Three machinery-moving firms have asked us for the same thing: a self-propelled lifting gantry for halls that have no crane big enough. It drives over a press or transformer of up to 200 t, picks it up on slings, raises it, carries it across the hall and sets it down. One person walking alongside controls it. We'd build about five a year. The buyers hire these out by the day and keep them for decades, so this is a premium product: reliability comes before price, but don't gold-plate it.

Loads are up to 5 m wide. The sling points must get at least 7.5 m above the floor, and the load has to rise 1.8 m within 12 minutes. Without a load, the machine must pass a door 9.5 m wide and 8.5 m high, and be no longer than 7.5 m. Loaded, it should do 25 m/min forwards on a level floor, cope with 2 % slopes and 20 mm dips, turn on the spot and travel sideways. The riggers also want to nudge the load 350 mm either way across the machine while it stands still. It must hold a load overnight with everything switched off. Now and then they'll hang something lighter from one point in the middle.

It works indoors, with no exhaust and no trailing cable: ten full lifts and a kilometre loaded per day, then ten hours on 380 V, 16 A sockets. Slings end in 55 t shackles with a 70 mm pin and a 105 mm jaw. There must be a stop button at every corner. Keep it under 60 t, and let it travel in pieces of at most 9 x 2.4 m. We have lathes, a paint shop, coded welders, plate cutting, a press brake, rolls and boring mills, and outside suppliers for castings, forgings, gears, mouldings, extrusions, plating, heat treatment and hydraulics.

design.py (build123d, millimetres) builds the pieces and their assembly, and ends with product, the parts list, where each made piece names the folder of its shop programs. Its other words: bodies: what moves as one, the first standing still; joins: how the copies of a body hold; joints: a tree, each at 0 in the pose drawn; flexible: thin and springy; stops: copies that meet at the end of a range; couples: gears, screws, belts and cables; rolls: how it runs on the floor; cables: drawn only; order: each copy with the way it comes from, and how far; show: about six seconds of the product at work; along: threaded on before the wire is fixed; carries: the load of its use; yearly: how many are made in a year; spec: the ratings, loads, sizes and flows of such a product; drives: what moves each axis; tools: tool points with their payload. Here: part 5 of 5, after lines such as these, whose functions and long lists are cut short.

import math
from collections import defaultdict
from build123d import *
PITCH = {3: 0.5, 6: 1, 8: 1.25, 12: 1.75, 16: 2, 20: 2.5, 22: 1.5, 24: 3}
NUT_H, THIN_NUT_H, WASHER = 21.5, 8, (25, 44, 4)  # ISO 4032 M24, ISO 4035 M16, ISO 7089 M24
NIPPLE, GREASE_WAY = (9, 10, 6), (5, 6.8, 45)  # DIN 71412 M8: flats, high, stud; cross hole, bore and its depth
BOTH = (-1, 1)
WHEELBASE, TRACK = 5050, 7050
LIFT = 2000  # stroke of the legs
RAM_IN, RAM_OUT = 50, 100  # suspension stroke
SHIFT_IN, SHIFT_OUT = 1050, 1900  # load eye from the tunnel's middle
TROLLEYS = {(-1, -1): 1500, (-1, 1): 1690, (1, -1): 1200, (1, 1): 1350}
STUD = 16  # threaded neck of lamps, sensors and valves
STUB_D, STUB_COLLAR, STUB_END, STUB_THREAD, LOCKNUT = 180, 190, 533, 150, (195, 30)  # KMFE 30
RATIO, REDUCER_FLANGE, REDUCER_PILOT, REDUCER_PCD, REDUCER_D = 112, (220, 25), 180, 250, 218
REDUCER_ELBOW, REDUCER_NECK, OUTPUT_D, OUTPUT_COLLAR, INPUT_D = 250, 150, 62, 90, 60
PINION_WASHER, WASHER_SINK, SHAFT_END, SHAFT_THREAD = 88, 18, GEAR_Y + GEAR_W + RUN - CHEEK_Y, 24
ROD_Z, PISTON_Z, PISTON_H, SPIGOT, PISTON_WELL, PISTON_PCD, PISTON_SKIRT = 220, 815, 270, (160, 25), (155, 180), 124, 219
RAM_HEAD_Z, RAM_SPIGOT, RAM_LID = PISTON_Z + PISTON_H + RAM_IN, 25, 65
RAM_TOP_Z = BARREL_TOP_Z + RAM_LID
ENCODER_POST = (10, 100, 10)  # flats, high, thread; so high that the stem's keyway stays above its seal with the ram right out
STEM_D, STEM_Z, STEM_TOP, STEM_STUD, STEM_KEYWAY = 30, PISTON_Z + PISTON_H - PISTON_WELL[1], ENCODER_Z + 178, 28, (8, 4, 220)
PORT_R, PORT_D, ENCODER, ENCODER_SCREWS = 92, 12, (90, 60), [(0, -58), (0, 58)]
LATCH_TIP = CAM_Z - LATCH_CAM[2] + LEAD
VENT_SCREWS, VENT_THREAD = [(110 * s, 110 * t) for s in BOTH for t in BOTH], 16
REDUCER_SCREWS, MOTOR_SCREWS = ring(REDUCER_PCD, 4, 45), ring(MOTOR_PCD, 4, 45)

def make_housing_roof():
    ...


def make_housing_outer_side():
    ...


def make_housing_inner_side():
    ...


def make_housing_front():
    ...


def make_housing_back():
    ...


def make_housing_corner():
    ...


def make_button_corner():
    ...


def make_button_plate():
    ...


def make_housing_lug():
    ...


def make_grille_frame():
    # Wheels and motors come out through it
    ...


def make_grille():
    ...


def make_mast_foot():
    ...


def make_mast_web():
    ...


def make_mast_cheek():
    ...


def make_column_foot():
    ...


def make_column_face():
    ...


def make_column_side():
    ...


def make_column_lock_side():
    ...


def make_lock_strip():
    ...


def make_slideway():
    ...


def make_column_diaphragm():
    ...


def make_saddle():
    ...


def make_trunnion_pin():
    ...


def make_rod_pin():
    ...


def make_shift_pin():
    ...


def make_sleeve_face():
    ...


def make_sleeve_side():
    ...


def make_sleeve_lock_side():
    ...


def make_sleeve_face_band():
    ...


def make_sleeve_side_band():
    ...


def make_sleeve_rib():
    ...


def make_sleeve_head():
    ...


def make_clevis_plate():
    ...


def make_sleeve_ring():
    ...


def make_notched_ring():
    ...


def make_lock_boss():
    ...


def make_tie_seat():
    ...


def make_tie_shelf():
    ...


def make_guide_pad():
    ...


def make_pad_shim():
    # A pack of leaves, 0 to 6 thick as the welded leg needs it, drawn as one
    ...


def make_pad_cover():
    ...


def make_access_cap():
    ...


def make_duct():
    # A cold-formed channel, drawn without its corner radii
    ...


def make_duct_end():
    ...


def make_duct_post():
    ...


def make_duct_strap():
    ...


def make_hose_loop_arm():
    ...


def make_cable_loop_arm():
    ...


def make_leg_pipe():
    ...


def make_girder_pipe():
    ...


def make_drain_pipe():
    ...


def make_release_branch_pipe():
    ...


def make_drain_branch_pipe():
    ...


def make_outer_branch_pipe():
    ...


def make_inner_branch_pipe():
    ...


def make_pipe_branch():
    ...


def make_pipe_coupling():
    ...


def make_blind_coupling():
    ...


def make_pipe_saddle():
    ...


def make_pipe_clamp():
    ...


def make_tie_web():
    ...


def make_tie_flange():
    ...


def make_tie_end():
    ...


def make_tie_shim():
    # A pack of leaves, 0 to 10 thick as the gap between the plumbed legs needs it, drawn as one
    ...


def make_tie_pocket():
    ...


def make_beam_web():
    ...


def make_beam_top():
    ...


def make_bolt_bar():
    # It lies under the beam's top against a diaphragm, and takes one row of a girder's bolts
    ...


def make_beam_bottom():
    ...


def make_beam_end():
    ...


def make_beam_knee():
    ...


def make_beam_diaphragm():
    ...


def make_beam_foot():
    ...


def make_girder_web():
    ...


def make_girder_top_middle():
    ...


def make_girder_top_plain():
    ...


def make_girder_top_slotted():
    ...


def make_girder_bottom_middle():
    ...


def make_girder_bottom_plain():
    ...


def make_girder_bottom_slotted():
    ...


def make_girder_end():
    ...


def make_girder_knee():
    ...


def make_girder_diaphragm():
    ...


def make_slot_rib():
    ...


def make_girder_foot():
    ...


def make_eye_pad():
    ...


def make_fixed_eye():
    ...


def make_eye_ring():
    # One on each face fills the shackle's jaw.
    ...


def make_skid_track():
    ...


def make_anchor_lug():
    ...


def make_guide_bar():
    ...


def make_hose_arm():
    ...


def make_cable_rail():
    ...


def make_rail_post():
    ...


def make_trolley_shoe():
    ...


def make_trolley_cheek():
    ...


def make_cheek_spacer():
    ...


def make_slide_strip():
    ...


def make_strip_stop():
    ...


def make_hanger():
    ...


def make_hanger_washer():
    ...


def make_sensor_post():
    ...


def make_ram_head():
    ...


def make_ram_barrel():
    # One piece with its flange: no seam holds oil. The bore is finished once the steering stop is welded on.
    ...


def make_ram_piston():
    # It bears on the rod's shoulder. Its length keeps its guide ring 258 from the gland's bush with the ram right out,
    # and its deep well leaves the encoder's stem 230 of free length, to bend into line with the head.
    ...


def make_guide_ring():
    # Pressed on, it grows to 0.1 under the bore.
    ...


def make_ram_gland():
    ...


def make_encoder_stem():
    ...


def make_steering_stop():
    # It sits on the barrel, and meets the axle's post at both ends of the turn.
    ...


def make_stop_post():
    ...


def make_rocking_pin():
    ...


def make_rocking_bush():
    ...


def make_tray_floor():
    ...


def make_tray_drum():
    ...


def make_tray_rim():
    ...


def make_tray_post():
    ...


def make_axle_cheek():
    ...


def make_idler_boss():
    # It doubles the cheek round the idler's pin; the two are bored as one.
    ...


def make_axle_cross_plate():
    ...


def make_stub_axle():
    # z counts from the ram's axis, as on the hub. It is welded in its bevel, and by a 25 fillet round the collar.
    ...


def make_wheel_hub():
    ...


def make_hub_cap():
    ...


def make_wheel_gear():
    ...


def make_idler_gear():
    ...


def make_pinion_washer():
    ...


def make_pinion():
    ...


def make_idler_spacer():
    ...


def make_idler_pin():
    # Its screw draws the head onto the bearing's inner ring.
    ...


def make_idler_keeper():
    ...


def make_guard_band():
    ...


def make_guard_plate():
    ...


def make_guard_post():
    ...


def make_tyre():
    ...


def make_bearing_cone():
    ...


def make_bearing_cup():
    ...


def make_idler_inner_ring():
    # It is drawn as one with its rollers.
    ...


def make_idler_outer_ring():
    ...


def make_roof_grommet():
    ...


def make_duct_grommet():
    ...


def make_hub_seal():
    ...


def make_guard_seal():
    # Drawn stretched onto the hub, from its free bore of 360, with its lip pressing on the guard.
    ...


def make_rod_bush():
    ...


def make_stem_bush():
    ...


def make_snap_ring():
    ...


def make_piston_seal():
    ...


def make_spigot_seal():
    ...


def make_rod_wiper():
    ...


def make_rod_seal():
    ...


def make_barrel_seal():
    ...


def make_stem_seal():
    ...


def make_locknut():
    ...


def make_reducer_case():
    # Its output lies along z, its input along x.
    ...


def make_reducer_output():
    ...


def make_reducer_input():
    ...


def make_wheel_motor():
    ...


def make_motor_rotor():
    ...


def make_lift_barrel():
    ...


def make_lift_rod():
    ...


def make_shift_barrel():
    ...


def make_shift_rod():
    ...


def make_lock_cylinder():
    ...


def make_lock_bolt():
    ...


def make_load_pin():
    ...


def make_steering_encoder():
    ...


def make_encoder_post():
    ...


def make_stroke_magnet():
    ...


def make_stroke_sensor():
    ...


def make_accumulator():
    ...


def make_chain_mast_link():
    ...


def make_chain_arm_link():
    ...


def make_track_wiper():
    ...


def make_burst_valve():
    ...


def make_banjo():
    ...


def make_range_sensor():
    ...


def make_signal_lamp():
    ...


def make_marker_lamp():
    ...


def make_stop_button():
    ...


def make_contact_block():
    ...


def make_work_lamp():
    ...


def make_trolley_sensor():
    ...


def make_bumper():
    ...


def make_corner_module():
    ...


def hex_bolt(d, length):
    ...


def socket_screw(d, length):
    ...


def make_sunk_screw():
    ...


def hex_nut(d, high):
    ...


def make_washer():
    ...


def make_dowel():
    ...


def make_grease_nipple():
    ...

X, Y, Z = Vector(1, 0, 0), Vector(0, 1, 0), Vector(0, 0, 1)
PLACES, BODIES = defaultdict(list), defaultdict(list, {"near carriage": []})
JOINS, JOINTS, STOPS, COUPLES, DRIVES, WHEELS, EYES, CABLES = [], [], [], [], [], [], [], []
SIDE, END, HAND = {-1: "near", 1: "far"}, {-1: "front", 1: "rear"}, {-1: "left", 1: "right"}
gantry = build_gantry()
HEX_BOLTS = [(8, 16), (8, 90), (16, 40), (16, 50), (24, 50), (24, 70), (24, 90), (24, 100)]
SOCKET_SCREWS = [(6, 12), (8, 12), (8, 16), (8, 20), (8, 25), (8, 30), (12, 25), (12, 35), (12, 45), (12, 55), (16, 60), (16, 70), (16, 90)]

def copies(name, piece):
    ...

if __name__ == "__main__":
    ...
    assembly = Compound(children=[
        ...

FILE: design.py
        *copies("Ram piston", make_ram_piston()),  # Ram piston
        *copies("Screw M16x90", socket_screw(16, 90)),  # Screw M16x90
        *copies("Encoder stem", make_encoder_stem()),  # Encoder stem
        *copies("Ram gland", make_ram_gland()),  # Ram gland
        *copies("Rod seal", make_rod_seal()),  # Rod seal
        *copies("Ram head", make_ram_head()),  # Ram head
        *copies("Ram barrel", make_ram_barrel()),  # Ram barrel
        *copies("Steering stop", make_steering_stop()),  # Steering stop
        *copies("Stem seal", make_stem_seal()),  # Stem seal
        *copies("Barrel seal", make_barrel_seal()),  # Barrel seal
        *copies("Rod wiper", make_rod_wiper()),  # Rod wiper
        *copies("Rod bush", make_rod_bush()),  # Rod bush
        *copies("Piston seal", make_piston_seal()),  # Piston seal
        *copies("Spigot seal", make_spigot_seal()),  # Spigot seal
        *copies("Guide ring", make_guide_ring()),  # Guide ring
        *copies("Snap ring", make_snap_ring()),  # Snap ring
        *copies("Stem bush", make_stem_bush()),  # Stem bush
        *copies("Screw M16x70", socket_screw(16, 70)),  # Screw M16x70
        *copies("Burst valve", make_burst_valve()),  # Burst valve
        *copies("Banjo", make_banjo()),  # Banjo
        *copies("Stroke sensor", make_stroke_sensor()),  # Stroke sensor
        *copies("Steering encoder", make_steering_encoder()),  # Steering encoder
        *copies("Encoder post", make_encoder_post()),  # Encoder post
        *copies("Stroke magnet", make_stroke_magnet()),  # Stroke magnet
        *copies("Screw M8x20", socket_screw(8, 20)),  # Screw M8x20
        *copies("Axle cheek", make_axle_cheek()),  # Axle cheek
        *copies("Stub axle", make_stub_axle()),  # Stub axle
        *copies("Axle cross plate", make_axle_cross_plate()),  # Axle cross plate
        *copies("Stop post", make_stop_post()),  # Stop post
        *copies("Rocking bush", make_rocking_bush()),  # Rocking bush
        *copies("Rocking pin", make_rocking_pin()),  # Rocking pin
        *copies("Bolt M16x50", hex_bolt(16, 50)),  # Bolt M16x50
        *copies("Idler gear", make_idler_gear()),  # Idler gear
        *copies("Idler outer ring", make_idler_outer_ring()),  # Idler outer ring
        *copies("Idler inner ring", make_idler_inner_ring()),  # Idler inner ring
        *copies("Idler spacer", make_idler_spacer()),  # Idler spacer
        *copies("Idler boss", make_idler_boss()),  # Idler boss
        *copies("Grease nipple", make_grease_nipple()),  # Grease nipple
        *copies("Idler pin", make_idler_pin()),  # Idler pin
        *copies("Idler keeper", make_idler_keeper()),  # Idler keeper
        *copies("Screw M12x25", socket_screw(12, 25)),  # Screw M12x25
        *copies("Reducer case", make_reducer_case()),  # Reducer case
        *copies("Reducer output", make_reducer_output()),  # Reducer output
        *copies("Reducer input", make_reducer_input()),  # Reducer input
        *copies("Screw M16x60", socket_screw(16, 60)),  # Screw M16x60
        *copies("Pinion", make_pinion()),  # Pinion
        *copies("Pinion washer", make_pinion_washer()),  # Pinion washer
        *copies("Sunk screw", make_sunk_screw()),  # Sunk screw
        *copies("Wheel motor", make_wheel_motor()),  # Wheel motor
        *copies("Motor rotor", make_motor_rotor()),  # Motor rotor
        *copies("Screw M12x45", socket_screw(12, 45)),  # Screw M12x45
        *copies("Screw M12x55", socket_screw(12, 55)),  # Screw M12x55
        *copies("Guard plate", make_guard_plate()),  # Guard plate
        *copies("Guard post", make_guard_post()),  # Guard post
        *copies("Guard band", make_guard_band()),  # Guard band
        *copies("Bolt M8x90", hex_bolt(8, 90)),  # Bolt M8x90
        *copies("Wheel hub", make_wheel_hub()),  # Wheel hub
        *copies("Tyre", make_tyre()),  # Tyre
        *copies("Bearing cup", make_bearing_cup()),  # Bearing cup
        *copies("Bearing cone", make_bearing_cone()),  # Bearing cone
        *copies("Hub seal", make_hub_seal()),  # Hub seal
        *copies("Wheel gear", make_wheel_gear()),  # Wheel gear
        *copies("Locknut", make_locknut()),  # Locknut
        *copies("Hub cap", make_hub_cap()),  # Hub cap
        *copies("Guard seal", make_guard_seal()),  # Guard seal
        *copies("Tray post", make_tray_post()),  # Tray post
        *copies("Tray floor", make_tray_floor()),  # Tray floor
        *copies("Tray drum", make_tray_drum()),  # Tray drum
        *copies("Tray rim", make_tray_rim()),  # Tray rim
        *copies("Housing roof", make_housing_roof()),  # Housing roof
        *copies("Housing inner side", make_housing_inner_side()),  # Housing inner side
        *copies("Housing outer side", make_housing_outer_side()),  # Housing outer side
        *copies("Housing front", make_housing_front()),  # Housing front
        *copies("Housing corner", make_housing_corner()),  # Housing corner
        *copies("Button corner", make_button_corner()),  # Button corner
        *copies("Housing back", make_housing_back()),  # Housing back
        *copies("Housing lug", make_housing_lug()),  # Housing lug
        *copies("Grille frame", make_grille_frame()),  # Grille frame
        *copies("Grille", make_grille()),  # Grille
        *copies("Signal lamp", make_signal_lamp()),  # Signal lamp
        *copies("Marker lamp", make_marker_lamp()),  # Marker lamp
        *copies("Roof grommet", make_roof_grommet()),  # Roof grommet
        *copies("Corner module", make_corner_module()),  # Corner module
        *copies("Range sensor", make_range_sensor()),  # Range sensor
        *copies("Stop button", make_stop_button()),  # Stop button
        *copies("Button plate", make_button_plate()),  # Button plate
        *copies("Contact block", make_contact_block()),  # Contact block
        *copies("Accumulator", make_accumulator()),  # Accumulator
        *copies("Bumper", make_bumper()),  # Bumper
        *copies("Bolt M24x70", hex_bolt(24, 70)),  # Bolt M24x70
        *copies("Column lock side", make_column_lock_side()),  # Column lock side
        *copies("Lock strip", make_lock_strip()),  # Lock strip
        *copies("Saddle", make_saddle()),  # Saddle
        *copies("Column diaphragm", make_column_diaphragm()),  # Column diaphragm
        *copies("Column side", make_column_side()),  # Column side
        *copies("Column face", make_column_face()),  # Column face
        *copies("Column foot", make_column_foot()),  # Column foot
        *copies("Slideway", make_slideway()),  # Slideway
        *copies("Lift barrel", make_lift_barrel()),  # Lift barrel
        *copies("Lift rod", make_lift_rod()),  # Lift rod
        *copies("Trunnion pin", make_trunnion_pin()),  # Trunnion pin
        *copies("Screw M8x25", socket_screw(8, 25)),  # Screw M8x25
        *copies("Sleeve head", make_sleeve_head()),  # Sleeve head
        *copies("Clevis plate", make_clevis_plate()),  # Clevis plate
        *copies("Sleeve side band", make_sleeve_side_band()),  # Sleeve side band
        *copies("Sleeve lock side", make_sleeve_lock_side()),  # Sleeve lock side
        *copies("Lock boss", make_lock_boss()),  # Lock boss
        *copies("Sleeve ring", make_sleeve_ring()),  # Sleeve ring
        *copies("Notched ring", make_notched_ring()),  # Notched ring
        *copies("Sleeve side", make_sleeve_side()),  # Sleeve side
        *copies("Sleeve face band", make_sleeve_face_band()),  # Sleeve face band
        *copies("Sleeve face", make_sleeve_face()),  # Sleeve face
        *copies("Sleeve rib", make_sleeve_rib()),  # Sleeve rib
        *copies("Tie shelf", make_tie_shelf()),  # Tie shelf
        *copies("Tie seat", make_tie_seat()),  # Tie seat
        *copies("Duct post", make_duct_post()),  # Duct post
        *copies("Hose loop arm", make_hose_loop_arm()),  # Hose loop arm
        *copies("Cable loop arm", make_cable_loop_arm()),  # Cable loop arm
        *copies("Pipe saddle", make_pipe_saddle()),  # Pipe saddle
        *copies("Pipe clamp", make_pipe_clamp()),  # Pipe clamp
        *copies("Screw M8x30", socket_screw(8, 30)),  # Screw M8x30
        *copies("Access cap", make_access_cap()),  # Access cap
        *copies("Leg pipe", make_leg_pipe()),  # Leg pipe
        *copies("Rod pin", make_rod_pin()),  # Rod pin
        *copies("Upper access cap", make_access_cap()),  # Upper access cap
        *copies("Guide pad", make_guide_pad()),  # Guide pad
        *copies("Pad shim", make_pad_shim()),  # Pad shim
        *copies("Pad cover", make_pad_cover()),  # Pad cover
        *copies("Lock cylinder", make_lock_cylinder()),  # Lock cylinder
        *copies("Lock bolt", make_lock_bolt()),  # Lock bolt
        *copies("Screw M12x35", socket_screw(12, 35)),  # Screw M12x35
        *copies("Duct", make_duct()),  # Duct
        *copies("Duct end", make_duct_end()),  # Duct end
        *copies("Duct grommet", make_duct_grommet()),  # Duct grommet
        *copies("Duct strap", make_duct_strap()),  # Duct strap
        *copies("Bolt M24x50", hex_bolt(24, 50)),  # Bolt M24x50
        *copies("Bolt M24x90", hex_bolt(24, 90)),  # Bolt M24x90
        *copies("Nut", hex_nut(24, NUT_H)),  # Nut
        *copies("Washer", make_washer()),  # Washer
        *copies("Dowel", make_dowel()),  # Dowel
        *copies("Tie web", make_tie_web()),  # Tie web
        *copies("Tie flange", make_tie_flange()),  # Tie flange
        *copies("Tie pocket", make_tie_pocket()),  # Tie pocket
        *copies("Tie end", make_tie_end()),  # Tie end
        *copies("Tie shim", make_tie_shim()),  # Tie shim
        *copies("Mast foot", make_mast_foot()),  # Mast foot
        *copies("Mast web", make_mast_web()),  # Mast web
        *copies("Mast cheek", make_mast_cheek()),  # Mast cheek
        *copies("Chain mast link", make_chain_mast_link()),  # Chain mast link
        *copies("Chain arm link", make_chain_arm_link()),  # Chain arm link
        *copies("Bolt M16x40", hex_bolt(16, 40)),  # Bolt M16x40
        *copies("Beam web", make_beam_web()),  # Beam web
        *copies("Beam diaphragm", make_beam_diaphragm()),  # Beam diaphragm
        *copies("Beam end", make_beam_end()),  # Beam end
        *copies("Beam knee", make_beam_knee()),  # Beam knee
        *copies("Beam top", make_beam_top()),  # Beam top
        *copies("Bolt bar", make_bolt_bar()),  # Bolt bar
        *copies("Beam bottom", make_beam_bottom()),  # Beam bottom
        *copies("Beam foot", make_beam_foot()),  # Beam foot
        *copies("Bolt M24x100", hex_bolt(24, 100)),  # Bolt M24x100
        *copies("Girder web", make_girder_web()),  # Girder web
        *copies("Girder bottom middle", make_girder_bottom_middle()),  # Girder bottom middle
        *copies("Girder bottom plain", make_girder_bottom_plain()),  # Girder bottom plain
        *copies("Girder diaphragm", make_girder_diaphragm()),  # Girder diaphragm
        *copies("Girder end", make_girder_end()),  # Girder end
        *copies("Girder knee", make_girder_knee()),  # Girder knee
        *copies("Girder top middle", make_girder_top_middle()),  # Girder top middle
        *copies("Girder top plain", make_girder_top_plain()),  # Girder top plain
        *copies("Girder foot", make_girder_foot()),  # Girder foot
        *copies("Eye pad", make_eye_pad()),  # Eye pad
        *copies("Fixed eye", make_fixed_eye()),  # Fixed eye
        *copies("Eye ring", make_eye_ring()),  # Eye ring
        *copies("Slot rib", make_slot_rib()),  # Slot rib
        *copies("Skid track", make_skid_track()),  # Skid track
        *copies("Girder bottom slotted", make_girder_bottom_slotted()),  # Girder bottom slotted
        *copies("Girder top slotted", make_girder_top_slotted()),  # Girder top slotted
        *copies("Guide bar", make_guide_bar()),  # Guide bar
        *copies("Anchor lug", make_anchor_lug()),  # Anchor lug
        *copies("Rail post", make_rail_post()),  # Rail post
        *copies("Hose arm", make_hose_arm()),  # Hose arm
        *copies("Cable rail", make_cable_rail()),  # Cable rail
        *copies("Outer branch pipe", make_outer_branch_pipe()),  # Outer branch pipe
        *copies("Pipe branch", make_pipe_branch()),  # Pipe branch
        *copies("Blind coupling", make_blind_coupling()),  # Blind coupling
        *copies("Inner branch pipe", make_inner_branch_pipe()),  # Inner branch pipe
        *copies("Pipe coupling", make_pipe_coupling()),  # Pipe coupling
        *copies("Girder pipe", make_girder_pipe()),  # Girder pipe
        *copies("Drain pipe", make_drain_pipe()),  # Drain pipe
        *copies("Release branch pipe", make_release_branch_pipe()),  # Release branch pipe
        *copies("Drain branch pipe", make_drain_branch_pipe()),  # Drain branch pipe
        *copies("Trolley shoe", make_trolley_shoe()),  # Trolley shoe
        *copies("Trolley cheek", make_trolley_cheek()),  # Trolley cheek
        *copies("Cheek spacer", make_cheek_spacer()),  # Cheek spacer
        *copies("Sensor post", make_sensor_post()),  # Sensor post
        *copies("Trolley sensor", make_trolley_sensor()),  # Trolley sensor
        *copies("Slide strip", make_slide_strip()),  # Slide strip
        *copies("Strip stop", make_strip_stop()),  # Strip stop
        *copies("Track wiper", make_track_wiper()),  # Track wiper
        *copies("Hanger", make_hanger()),  # Hanger
        *copies("Hanger washer", make_hanger_washer()),  # Hanger washer
        *copies("Load pin", make_load_pin()),  # Load pin
        *copies("Shift barrel", make_shift_barrel()),  # Shift barrel
        *copies("Shift rod", make_shift_rod()),  # Shift rod
        *copies("Shift pin", make_shift_pin()),  # Shift pin
        *copies("Work lamp", make_work_lamp()),  # Work lamp
    ])

ORANGE, BLACK, GREY = "#f8a008 paint", "#16161a paint", "#d3dfe3 paint"
S355, ALLOY, CASE, BRONZE, ACETAL = "structural steel S355", "alloy steel 42CrMo4", "case-hardening steel 16MnCr5", "phosphor bronze", "acetal (POM)"


def made(material, finish, *names, **more):
    return {name: {"folder": name.lower().replace(" ", "_"), "material": material, "finish": finish, **more} for name in names}


def bought(what, finish, grams, material="steel", threads=()):
    return {"bought": what, "finish": finish, "material": material, "grams": grams, **({"threads": threads} if threads else {})}


def stud(d, length=STUD):
    return [{"male": True, "d": d, "pitch": PITCH[d], "from": [0, 0, 0], "to": [0, 0, -length]}]


def female(d, pitch, ends):
    return [{"male": False, "d": d, "pitch": pitch, "from": a, "to": b} for a, b in ends]


MOTOR = "AC servo motor 7.5 kW, 48 Nm to 1500 rpm, 4800 rpm at most, 340 V 18 A, 180 flange, with absolute encoder and 24 V spring brake of 28 Nm"
REDUCER = "right-angle planetary reducer 112:1, 5000 Nm, 7500 peak, with splined shaft"
BEARING, IDLER_BEARING = "taper roller bearing 32032 X, 160x240x51", "sealed double-row cylindrical roller bearing NNF 5014, 70x110x54"
LIFT_CYLINDER = "hydraulic cylinder 250/160 x 2000, 250 bar, with spherical eye, load-holding valve, pressure and length sensors"
SHIFT_CYLINDER = "hydraulic cylinder 100/56 x 850, 250 bar, with spherical eyes, holding valve and absolute length sensor, CANopen, 24 V 2 W"
LOCK_CYLINDER = "hydraulic locking cylinder 140/120 x 75, spring-applied, with proximity sensors for locked and released, 24 V 1 W"
DOOR_HINGE, LATCH = "weld-on torque hinge 80 mm, 5 Nm, with stop at 110 degrees", "sealed quarter-turn latch M22, with wing handle and detents"
REDUCER_THREADS = (female(16, 2, [([x, y, 0], [x, y, -REDUCER_FLANGE[1]]) for x, y in REDUCER_SCREWS])
                   + female(12, 1.75, [([REDUCER_NECK, y, z - REDUCER_ELBOW], [REDUCER_NECK - 30, y, z - REDUCER_ELBOW]) for y, z in MOTOR_SCREWS]))
VENT_THREADS = female(8, PITCH[8], [([x, y, 0], [x, y, VENT_THREAD]) for x, y in VENT_SCREWS])

CORNERS = {f"{SIDE[sy]} {END[sx]}": (sx, sy) for sy in BOTH for sx in BOTH}
RAM_PORT = Vector(PORT_R - WHEELBASE / 2, -TRACK / 2, 0)
PAYLOAD_KG = 200000


def shifted(by):
    """All four eyes, so far across from the middle of their strokes."""
    return {f"{c} shift": (SHIFT_IN + SHIFT_OUT) / 2 + sy * by - TROLLEYS[sx, sy] for c, (sx, sy) in CORNERS.items()}


def riding(diagonal):
    """The rams of one diagonal go in, as on a twisted floor."""
    return {f"{c} ram.slide": RAM_IN * (sx * sy == diagonal) for c, (sx, sy) in CORNERS.items()}


product = {
    "name": "Self-propelled lifting gantry, 200 t",
    "yearly": 5,
    "pieces": {
        **made(S355, ORANGE, "Housing roof", "Housing outer side", "Housing inner side", "Housing front", "Housing back", "Housing corner", "Button corner",
               "Housing lug", "Column foot", "Column face", "Column side", "Column lock side", "Lock strip", "Column diaphragm", "Saddle", "Sleeve face",
               "Sleeve side", "Sleeve lock side", "Sleeve face band", "Sleeve side band", "Sleeve rib", "Sleeve head", "Clevis plate", "Lock boss", "Tie seat",
               "Sleeve ring", "Notched ring", "Grille frame",
               "Tie shelf", "Duct post", "Hose loop arm", "Cable loop arm", "Pipe saddle", "Tie web", "Tie flange", "Tie end", "Tie pocket",
               "Beam web", "Beam top", "Beam bottom", "Beam end", "Beam knee", "Beam diaphragm", "Beam foot", "Girder web", "Girder top middle",
               "Girder top plain", "Girder top slotted", "Girder bottom middle", "Girder bottom plain", "Girder bottom slotted", "Girder end", "Girder knee",
               "Girder diaphragm", "Girder foot", "Eye pad", "Fixed eye", "Anchor lug", "Guide bar", "Hose arm", "Cable rail", "Rail post", "Trolley shoe",
               "Trolley cheek", "Cheek spacer", "Hanger", "Eye ring", "Sensor post", "Strip stop", "Slot rib", "Bolt bar", "Button plate"),
        **made(S355, BLACK, "Grille", "Mast foot", "Mast web", "Mast cheek", "Pad cover", "Access cap", "Duct", "Duct end", "Ram head", "Ram barrel",
               "Steering stop", "Stop post", "Axle cheek", "Axle cross plate", "Stub axle", "Hub cap", "Guard band", "Guard plate", "Guard post",
               "Idler boss", "Tray post", "Tray floor", "Tray drum", "Tray rim"),
        **made(S355, GREY, "Cabinet side", "Cabinet end", "Cabinet floor", "Cabinet deck", "Cabinet lid", "Lid rail", "Cabinet pocket", "Cabinet ear",
               "Ear pad", "Cabinet lug", "Tank bottom", "Tank side", "Tank end", "Tank top", "Panel post", "Door frame",
               "Battery shelf", "Battery bulkhead", "Drive bulkhead", "Cross bulkhead"),
        "Upper access cap": {"folder": "access_cap", "material": S355, "finish": ORANGE},
        **made("mild steel S235", ORANGE, "Leg pipe", "Girder pipe", "Outer branch pipe", "Inner branch pipe", "Drain pipe", "Release branch pipe", "Drain branch pipe"),
        **made("stainless steel 304", "stainless steel", "Slideway", "Skid track"),
        **made("steel DC01", GREY, "Door"),
        **made("steel DC01", "zinc steel", "Pad shim", "Duct strap"),
        **made(S355, "zinc steel", "Pinion washer", "Idler keeper", "Idler spacer", "Drive panel", "Tie shim"),
        **made(ALLOY, "zinc steel", "Trunnion pin", "Rod pin", "Shift pin", "Rocking pin", "Idler pin"),  # from quenched and tempered bar
        **made(ALLOY, "chrome", "Ram rod"),
        **made(ALLOY, "chrome", "Encoder stem", threads=stud(20, STEM_STUD)),
        **made("steel C45", BLACK, "Wheel hub"),
        **made(CASE, "blackened steel", "Wheel gear", "Idler gear", "Pinion"),
        **made(BRONZE, "bronze", "Rocking bush", "Guide ring", "Hanger washer"),
        **made("ductile iron", "cast iron", "Ram gland"),
        **made("ductile iron", "cast iron", "Ram piston", threads=female(20, PITCH[20], [([0, 0, STEM_Z - PISTON_Z], [0, 0, STEM_Z - PISTON_Z - STEM_STUD])])),
        **made(ACETAL, "white plastic", "Guide pad", "Slide strip"),
        "Tyre": bought("heavy-transporter tyre 610x305, hard polyurethane for 10 MPa of ground pressure at 30 m/min, cast on a 16 inch steel band", "#24211f rubber", 88000, "polyurethane"),
        "Bearing cone": bought(BEARING, "steel", 5000),
        "Bearing cup": bought(BEARING, "steel", 2800),
        "Idler inner ring": bought(IDLER_BEARING, "steel", 1100),
        "Idler outer ring": bought(IDLER_BEARING, "steel", 750),
        "Locknut": bought("locknut KMFE 30, M150x2, with locking screw", "steel", 2100, threads=female(STUB_THREAD, 2, [([0, 0, 0], [0, 0, LOCKNUT[1]])])),
        "Hub seal": bought("radial shaft seal 190x240x15", "black rubber", 320, "rubber NBR"),
        "Guard seal": bought("V-ring 400 L", "black rubber", 50, "rubber NBR"),
        "Piston seal": bought("polyurethane piston seal 220x205 with back-up ring, 400 bar", "black rubber", 55, "TPU"),
        "Snap ring": {**bought("snap ring SW 200, of flat wire 5x3", "blackened steel", 72, "spring steel"), "flexible": True},
        "Rod bush": bought("PTFE-lined wrapped bush 200x205x60, ISO 3547", "steel", 720),
        "Stem bush": bought("PTFE-lined wrapped bush 30x34x15, ISO 3547", "steel", 22),
        "Rod seal": bought("polyurethane rod seal 200x215", "black rubber", 55, "TPU"),
        "Rod wiper": bought("double-lip rod wiper 200x208", "black rubber", 15, "rubber NBR"),
        "Spigot seal": bought("square-section static seal 160x154", "black rubber", 8, "rubber NBR"),
        "Barrel seal": bought("square-section static seal 220x226", "black rubber", 12, "rubber NBR"),
        "Stem seal": bought("polyurethane rod seal 30x36, 400 bar", "black rubber", 2, "TPU"),
        "Wheel motor": bought(MOTOR, BLACK, 34000, "aluminium"),
        "Motor rotor": bought(MOTOR, "steel", 14000),
        "Reducer case": bought(REDUCER, "#3a3d42 paint", 58000, threads=REDUCER_THREADS),
        "Reducer output": bought(REDUCER, "steel", 21000, threads=female(8, PITCH[8], [([0, 0, SHAFT_END], [0, 0, SHAFT_END - SHAFT_THREAD])])),
        "Reducer input": bought(REDUCER, "steel", 2600),
        "Lift barrel": bought(LIFT_CYLINDER, BLACK, 600000),
        "Lift rod": bought(LIFT_CYLINDER, "chrome", 430000),
        "Shift barrel": bought(SHIFT_CYLINDER, ORANGE, 43000),
        "Shift rod": bought(SHIFT_CYLINDER, "chrome", 23000),
        "Lock cylinder": bought(LOCK_CYLINDER, BLACK, 10000),
        "Lock bolt": bought(LOCK_CYLINDER, "chrome", 18000),
        "Load pin": bought("load-measuring pin 100 mm, 600 kN, 24 V 1 W", "stainless steel", 12500),
        "Steering encoder": bought("absolute hollow-shaft encoder, 30 bore with sliding key, CANopen, 24 V 2 W", "aluminium", 700, "aluminium"),
        "Encoder post": bought("hexagon spacer M6x100, male and female, 10 across flats", "zinc steel", 66,
                               threads=stud(6, ENCODER_POST[2]) + female(6, PITCH[6], [([0, 0, ENCODER_POST[1]], [0, 0, ENCODER_POST[1] - ENCODER_POST[2]])])),
        "Stroke sensor": bought("magnetostrictive position sensor, 300 mm, 24 V 2 W", "aluminium", 650, "aluminium", stud(16)),
        "Stroke magnet": bought("position magnet disc", "black plastic", 300, "plastic"),
        "Burst valve": bought("hose-burst valve M22x1.5 with tee, 350 bar", "zinc steel", 700, threads=stud(22)),
        "Banjo": bought("low swivel elbow with taper stud M22x1.5, for a tank line", "zinc steel", 110, threads=stud(22)),
        "Accumulator": bought("piston accumulator 6 L, 350 bar, precharged to 120 bar, with safety block and brackets", BLACK, 42000),
        "Grease nipple": bought("grease nipple DIN 71412 A, M8", "zinc steel", 5, threads=stud(8, NIPPLE[2])),
        "Chain mast link": bought("fixed end link, sold with 1.5 m of drag chain 138x44 inside, radius 140", "zinc steel", 250),
        "Chain arm link": bought("moving end link for a drag chain 138x44", "zinc steel", 550),
        "Track wiper": bought("slideway wiper 64 mm, polyurethane lip in a steel holder", "zinc steel", 70),
        "Range sensor": bought("ultrasonic range sensor M22, 24 V 1 W", "#5a2014 plastic", 60, "plastic", stud(22)),
        "Signal lamp": bought("LED signal lamp 24 V 5 W, IP67", "#f3dfe0 plastic", 180, "plastic", stud(22)),
        "Marker lamp": bought("LED marker lamp 24 V 3 W, IP67", "#5c4a30 plastic", 110, "plastic", stud(22)),
        "Stop button": bought("emergency stop button 22 mm, latching, IP67", "#a01812 plastic", 80, "plastic", stud(22)),
        "Contact block": bought("contact block 2 NC with ring nut, for a 22 mm button", "black plastic", 50, "plastic", female(22, PITCH[22], [([0, 0, 0], [0, 0, STUD])])),
        "Work lamp": bought("LED work lamp 24 V 50 W, IP67", BLACK, 1900, "aluminium", stud(22)),
        "Trolley sensor": bought("load-pin amplifier with two-axis inclinometer, CANopen, 24 V 3 W", BLACK, 1500, "aluminium", stud(16)),
        "Bumper": bought("safety bumper strip 960 mm on its aluminium rail", "#4a2416 plastic", 1500, "aluminium"),
        "Battery": bought("LiFePO4 battery module 128 V 100 Ah, with BMS protection, thermistors and touch-proof poles", "#2f7d46 paint", 105000),
        "Switch box": bought("battery switch box 512 V with 125 A fuse, 40 A branch fuses, isolator, precharge, two contactors and insulation monitor", "#8b9094 paint", 12000),
        "Servo drive": bought("servo drive 512 V DC, 20 A, 30 A peak, with STO, brake output and fan", "#2b2d31 paint", 8500, "aluminium"),
        "Braking resistor": bought("braking resistor 20 ohm 2 kW with thermal cut-out", "aluminium", 5000, "aluminium"),
        "Converter": bought("DC-DC converter 512 V to 24 V 1000 W, with fused outputs", "aluminium", 2800, "aluminium"),
        "Controller": bought("mobile safety controller with valve outputs, CANopen, 24 V 15 W", "#e07818 plastic", 1600, "aluminium"),
        "Corner module": bought("input and output module, 12 sockets M12, CANopen, 24 V 5 W, IP67", "black plastic", 900, "plastic"),
        "Radio receiver": bought("radio remote receiver with two stop channels, 24 V 5 W", "#e0c020 plastic", 700, "plastic"),
        "Antenna": bought("through-panel stub antenna M16, IP67, with coaxial lead", "#d3dfe3 plastic", 150, "plastic", stud(16)),
        "Safety relay": bought("safety relay, PL e, two channels with cross-fault detection, monitored reset and feedback loop, 3 instant and 4 delayed force-guided contacts of 8 A, 24 V 5 W",
                               "#e0c020 plastic", 750, "plastic"),
        "Filter fan": bought("filter fan 250 mm with finger guard, 500 m3/h, IP54, 24 V 55 W", GREY, 2400, "aluminium", VENT_THREADS),
        "Outlet filter": bought("outlet filter 250 mm, IP54", GREY, 700, "aluminium", VENT_THREADS),
        "Oil cooler": bought("air-blast oil cooler core 250 mm, 60 W/K, with bypass valve", "aluminium", 4500, "aluminium", VENT_THREADS),
        "Mains inlet": bought("wall inlet IEC 60309, 16 A, 380 V, with cap, IP67", "#d3dfe3 plastic", 300, "plastic"),
        "Pendant socket": bought("keyed socket for the remote's cable, with cap, IP67", "#d3dfe3 plastic", 300, "aluminium"),
        "Pump unit": bought("hydraulic pump unit 20 L/min, power-limited, 250 bar, 280 peak, with 340 V 5.5 kW motor", "#2a4f8a paint", 62000),
        "Valve bank": bought("proportional valve bank, 8 sections, with relief valve, port check valves, pressure sensors and hand lowering, 24 V 72 W", "zinc steel", 38000),
        "Return filter": bought("return-line oil filter 10 micron, M22x1.5", "#2a4f8a paint", 1400, threads=stud(22)),
        "Breather": bought("filler breather M22x1.5", "black plastic", 120, "plastic", stud(22)),
        "Tank cock": bought("tank cock M22x1.5", "brass", 350, "brass", stud(22)),
        "Roof grommet": bought("cable grommet for an 80 mm hole", "black rubber", 50, "rubber EPDM"),
        "Duct grommet": bought("cable grommet for a 50 mm hole", "black rubber", 8, "rubber EPDM"),
        "Pipe clamp": bought("four-line pipe clip for 22 mm tube, after DIN 3015", ORANGE, 110, "PP"),
        "Pipe branch": bought("weld-on branch sleeve for 22 mm tube, with hose nipple", ORANGE, 210, "mild steel S235"),
        "Pipe coupling": bought("socket-weld coupling for 22 mm tube", ORANGE, 180, "mild steel S235"),
        "Blind coupling": bought("blind socket-weld coupling for 22 mm tube", ORANGE, 190, "mild steel S235"),
        "Window grommet": bought("edge grommet strip, 0.75 m", "black rubber", 75, "rubber NBR"),
        "Bulkhead grommet": bought("edge grommet strip, 0.95 m", "black rubber", 50, "rubber NBR"),
        "Panel grommet": bought("edge grommet strip, 1.7 m", "black rubber", 110, "rubber NBR"),
        "Charger": bought("isolated battery charger 6.6 kW, 380 V to 584 V DC, with earthed mains lead, fuses and fan", "aluminium", 11000, "aluminium"),
        "Door gasket": bought("self-adhesive hollow NBR door seal 15x14", "black rubber", 350, "rubber NBR"),
        "Hinge base": bought(DOOR_HINGE, BLACK, 240, "mild steel S235"),
        "Hinge leaf": bought(DOOR_HINGE, BLACK, 180, "mild steel S235"),
        "Latch body": bought(LATCH, "chrome", 50, "zinc", stud(22)),
        "Latch handle": bought(LATCH, "#55595e plastic", 70, threads=female(6, PITCH[6], [([0, 0, LATCH_TIP], [0, 0, LATCH_TIP + STUD])])),
        "Latch cam": bought("two-winged ramped cam for an 8 mm square", "zinc steel", 35),
        # Bolts are grade 10.9, nuts class 10 on hardened washers, and socket screws 12.9; those in tapped holes, and the encoder stem, are set with thread-locking compound.
        **{f"Bolt M{d}x{length}": {"bought": f"ISO4017 M{d}x{length}"} for d, length in HEX_BOLTS},
        **{f"Screw M{d}x{length}": {"bought": f"ISO4762 M{d}x{length}", "finish": "#2a2a2e paint"} for d, length in SOCKET_SCREWS},
        "Sunk screw": {"bought": "ISO10642 M8x25"},
        "Nut": {"bought": "ISO4032 M24"},
        "Washer": {"bought": "ISO7089 M24"},
        "Thin nut": {"bought": "ISO4035 M16"},
        "Dowel": {"bought": "ISO2338 20x60"},
    },
    "bodies": BODIES,
    "joins": JOINS,
    "joints": JOINTS,
    "stops": STOPS,
    "couples": COUPLES,
    "drives": DRIVES,
    "tools": [{"on": hanger, "at": at, "payload_kg": PAYLOAD_KG / 4} for hanger, at in EYES],
    "rolls": {"along": [1, 0, 0], "wheels": WHEELS},
    # Rails, in each cabinet:
    #   512 V DC, 125 A fuse: four modules in series, through the switch box and its 40 A fuses, to five drives (20 A, 30 A peak each;
    #   2 x 6 mm2), the converter and the charger. It floats: the insulation monitor watches it against the earth screw on the deck.
    #   24 V DC, 40 A: from the converter to controller, receiver and safety relay; the controller switches the two filter fans (2.3 A each).
    #   24 V switched, a 6 A fuse to each contact of the safety relay. Instant contacts: the valve outputs (3 A), the drives' quick stop and the
    #   other cabinet's loop. Delayed by 1 s, when the ramp has ended: STO A with one contactor, STO B with the other, and the brake supply (4 A).
    #   380 V AC, 16 A: from the inlet on the end wall to the charger, with the doors shut.
    # Wheel motors (18 A, 27 A peak), their brakes (1 A) and encoders: drives 1 to 4, one hybrid cable each, through the spiral in the tray.
    # Pump motor (13 A): drive 5; its thermistor: controller. Braking resistor: drive 3's chopper. Antenna: receiver. Pendant socket: controller.
    # Each side's valve bank, from the controller's outputs, has a section for each of its two lift cylinders, rams and side-shift cylinders;
    # a seventh on the near side releases all four locks. Each ram rides on an accumulator, about 9 kN/mm at rated load,
    # and its valve section only trims the height. Hoses end in screwed fittings, which are left off
    # Steering encoder, stroke sensor, lift sensors, range sensor, lamps: corner module, and its bus cable to the controller.
    # An echo within 2 m of a range sensor, and all sideways travel, limit the speed to 6 m/min, from which the gantry stops in 15 mm.
    # Side-shift length sensors, and through their second socket the locks' sensors: that side's controller, over the inner loops.
    # It keeps the four eyes in step, moves no leg until all four locks read released, and shows a leg as locked only with its bolt home.
    # Stop buttons and bumpers: two cores a channel in the corner module's cable, looped through controller and receiver to the safety relay.
    # An open loop stops both sides, and they stay stopped until the remote's reset key is pressed with both contactors' mirror contacts closed.
    # Load pins with their amplifier, and work lamps: near controller, over the inner loops. A trunk on each end girder joins the two cabinets.
    "cables": CABLES,
    "order": gantry.steps,
    "show": [
        {"move": {"roll": 1500, **shifted(0), **riding(1)}, "seconds": 1.2},
        {"move": {"near lift": LIFT, "far lift": LIFT, **riding(0)}, "seconds": 1.5},
        {"move": shifted(400), "seconds": 0.8},
        {"move": {"roll": 0, **riding(-1)}, "seconds": 1.2},
        {"move": {"near lift": 0, "far lift": 0, **riding(0)}, "seconds": 1.2},
        {"move": {f"{c} ram.turn": 90 for c in CORNERS}, "seconds": 0.8},
    ],
    "carries": [{"on": [hanger for hanger, _ in EYES], "newtons": PAYLOAD_KG * 9.81}],
    "spec": {"grams": 47e6,
             "size": [6600, 8400, 7600], "volts": 512, "loads": [{"in": "Ram barrel-1", "bar": 250}],
             "flows": [{"of": "hydraulic oil", "bar": 250, "in": RAM_PORT + Z * (RAM_TOP_Z - 2 * STUD), "out": RAM_PORT + Z * (RAM_HEAD_Z - RAM_IN / 2), "bore": 10}]},
}
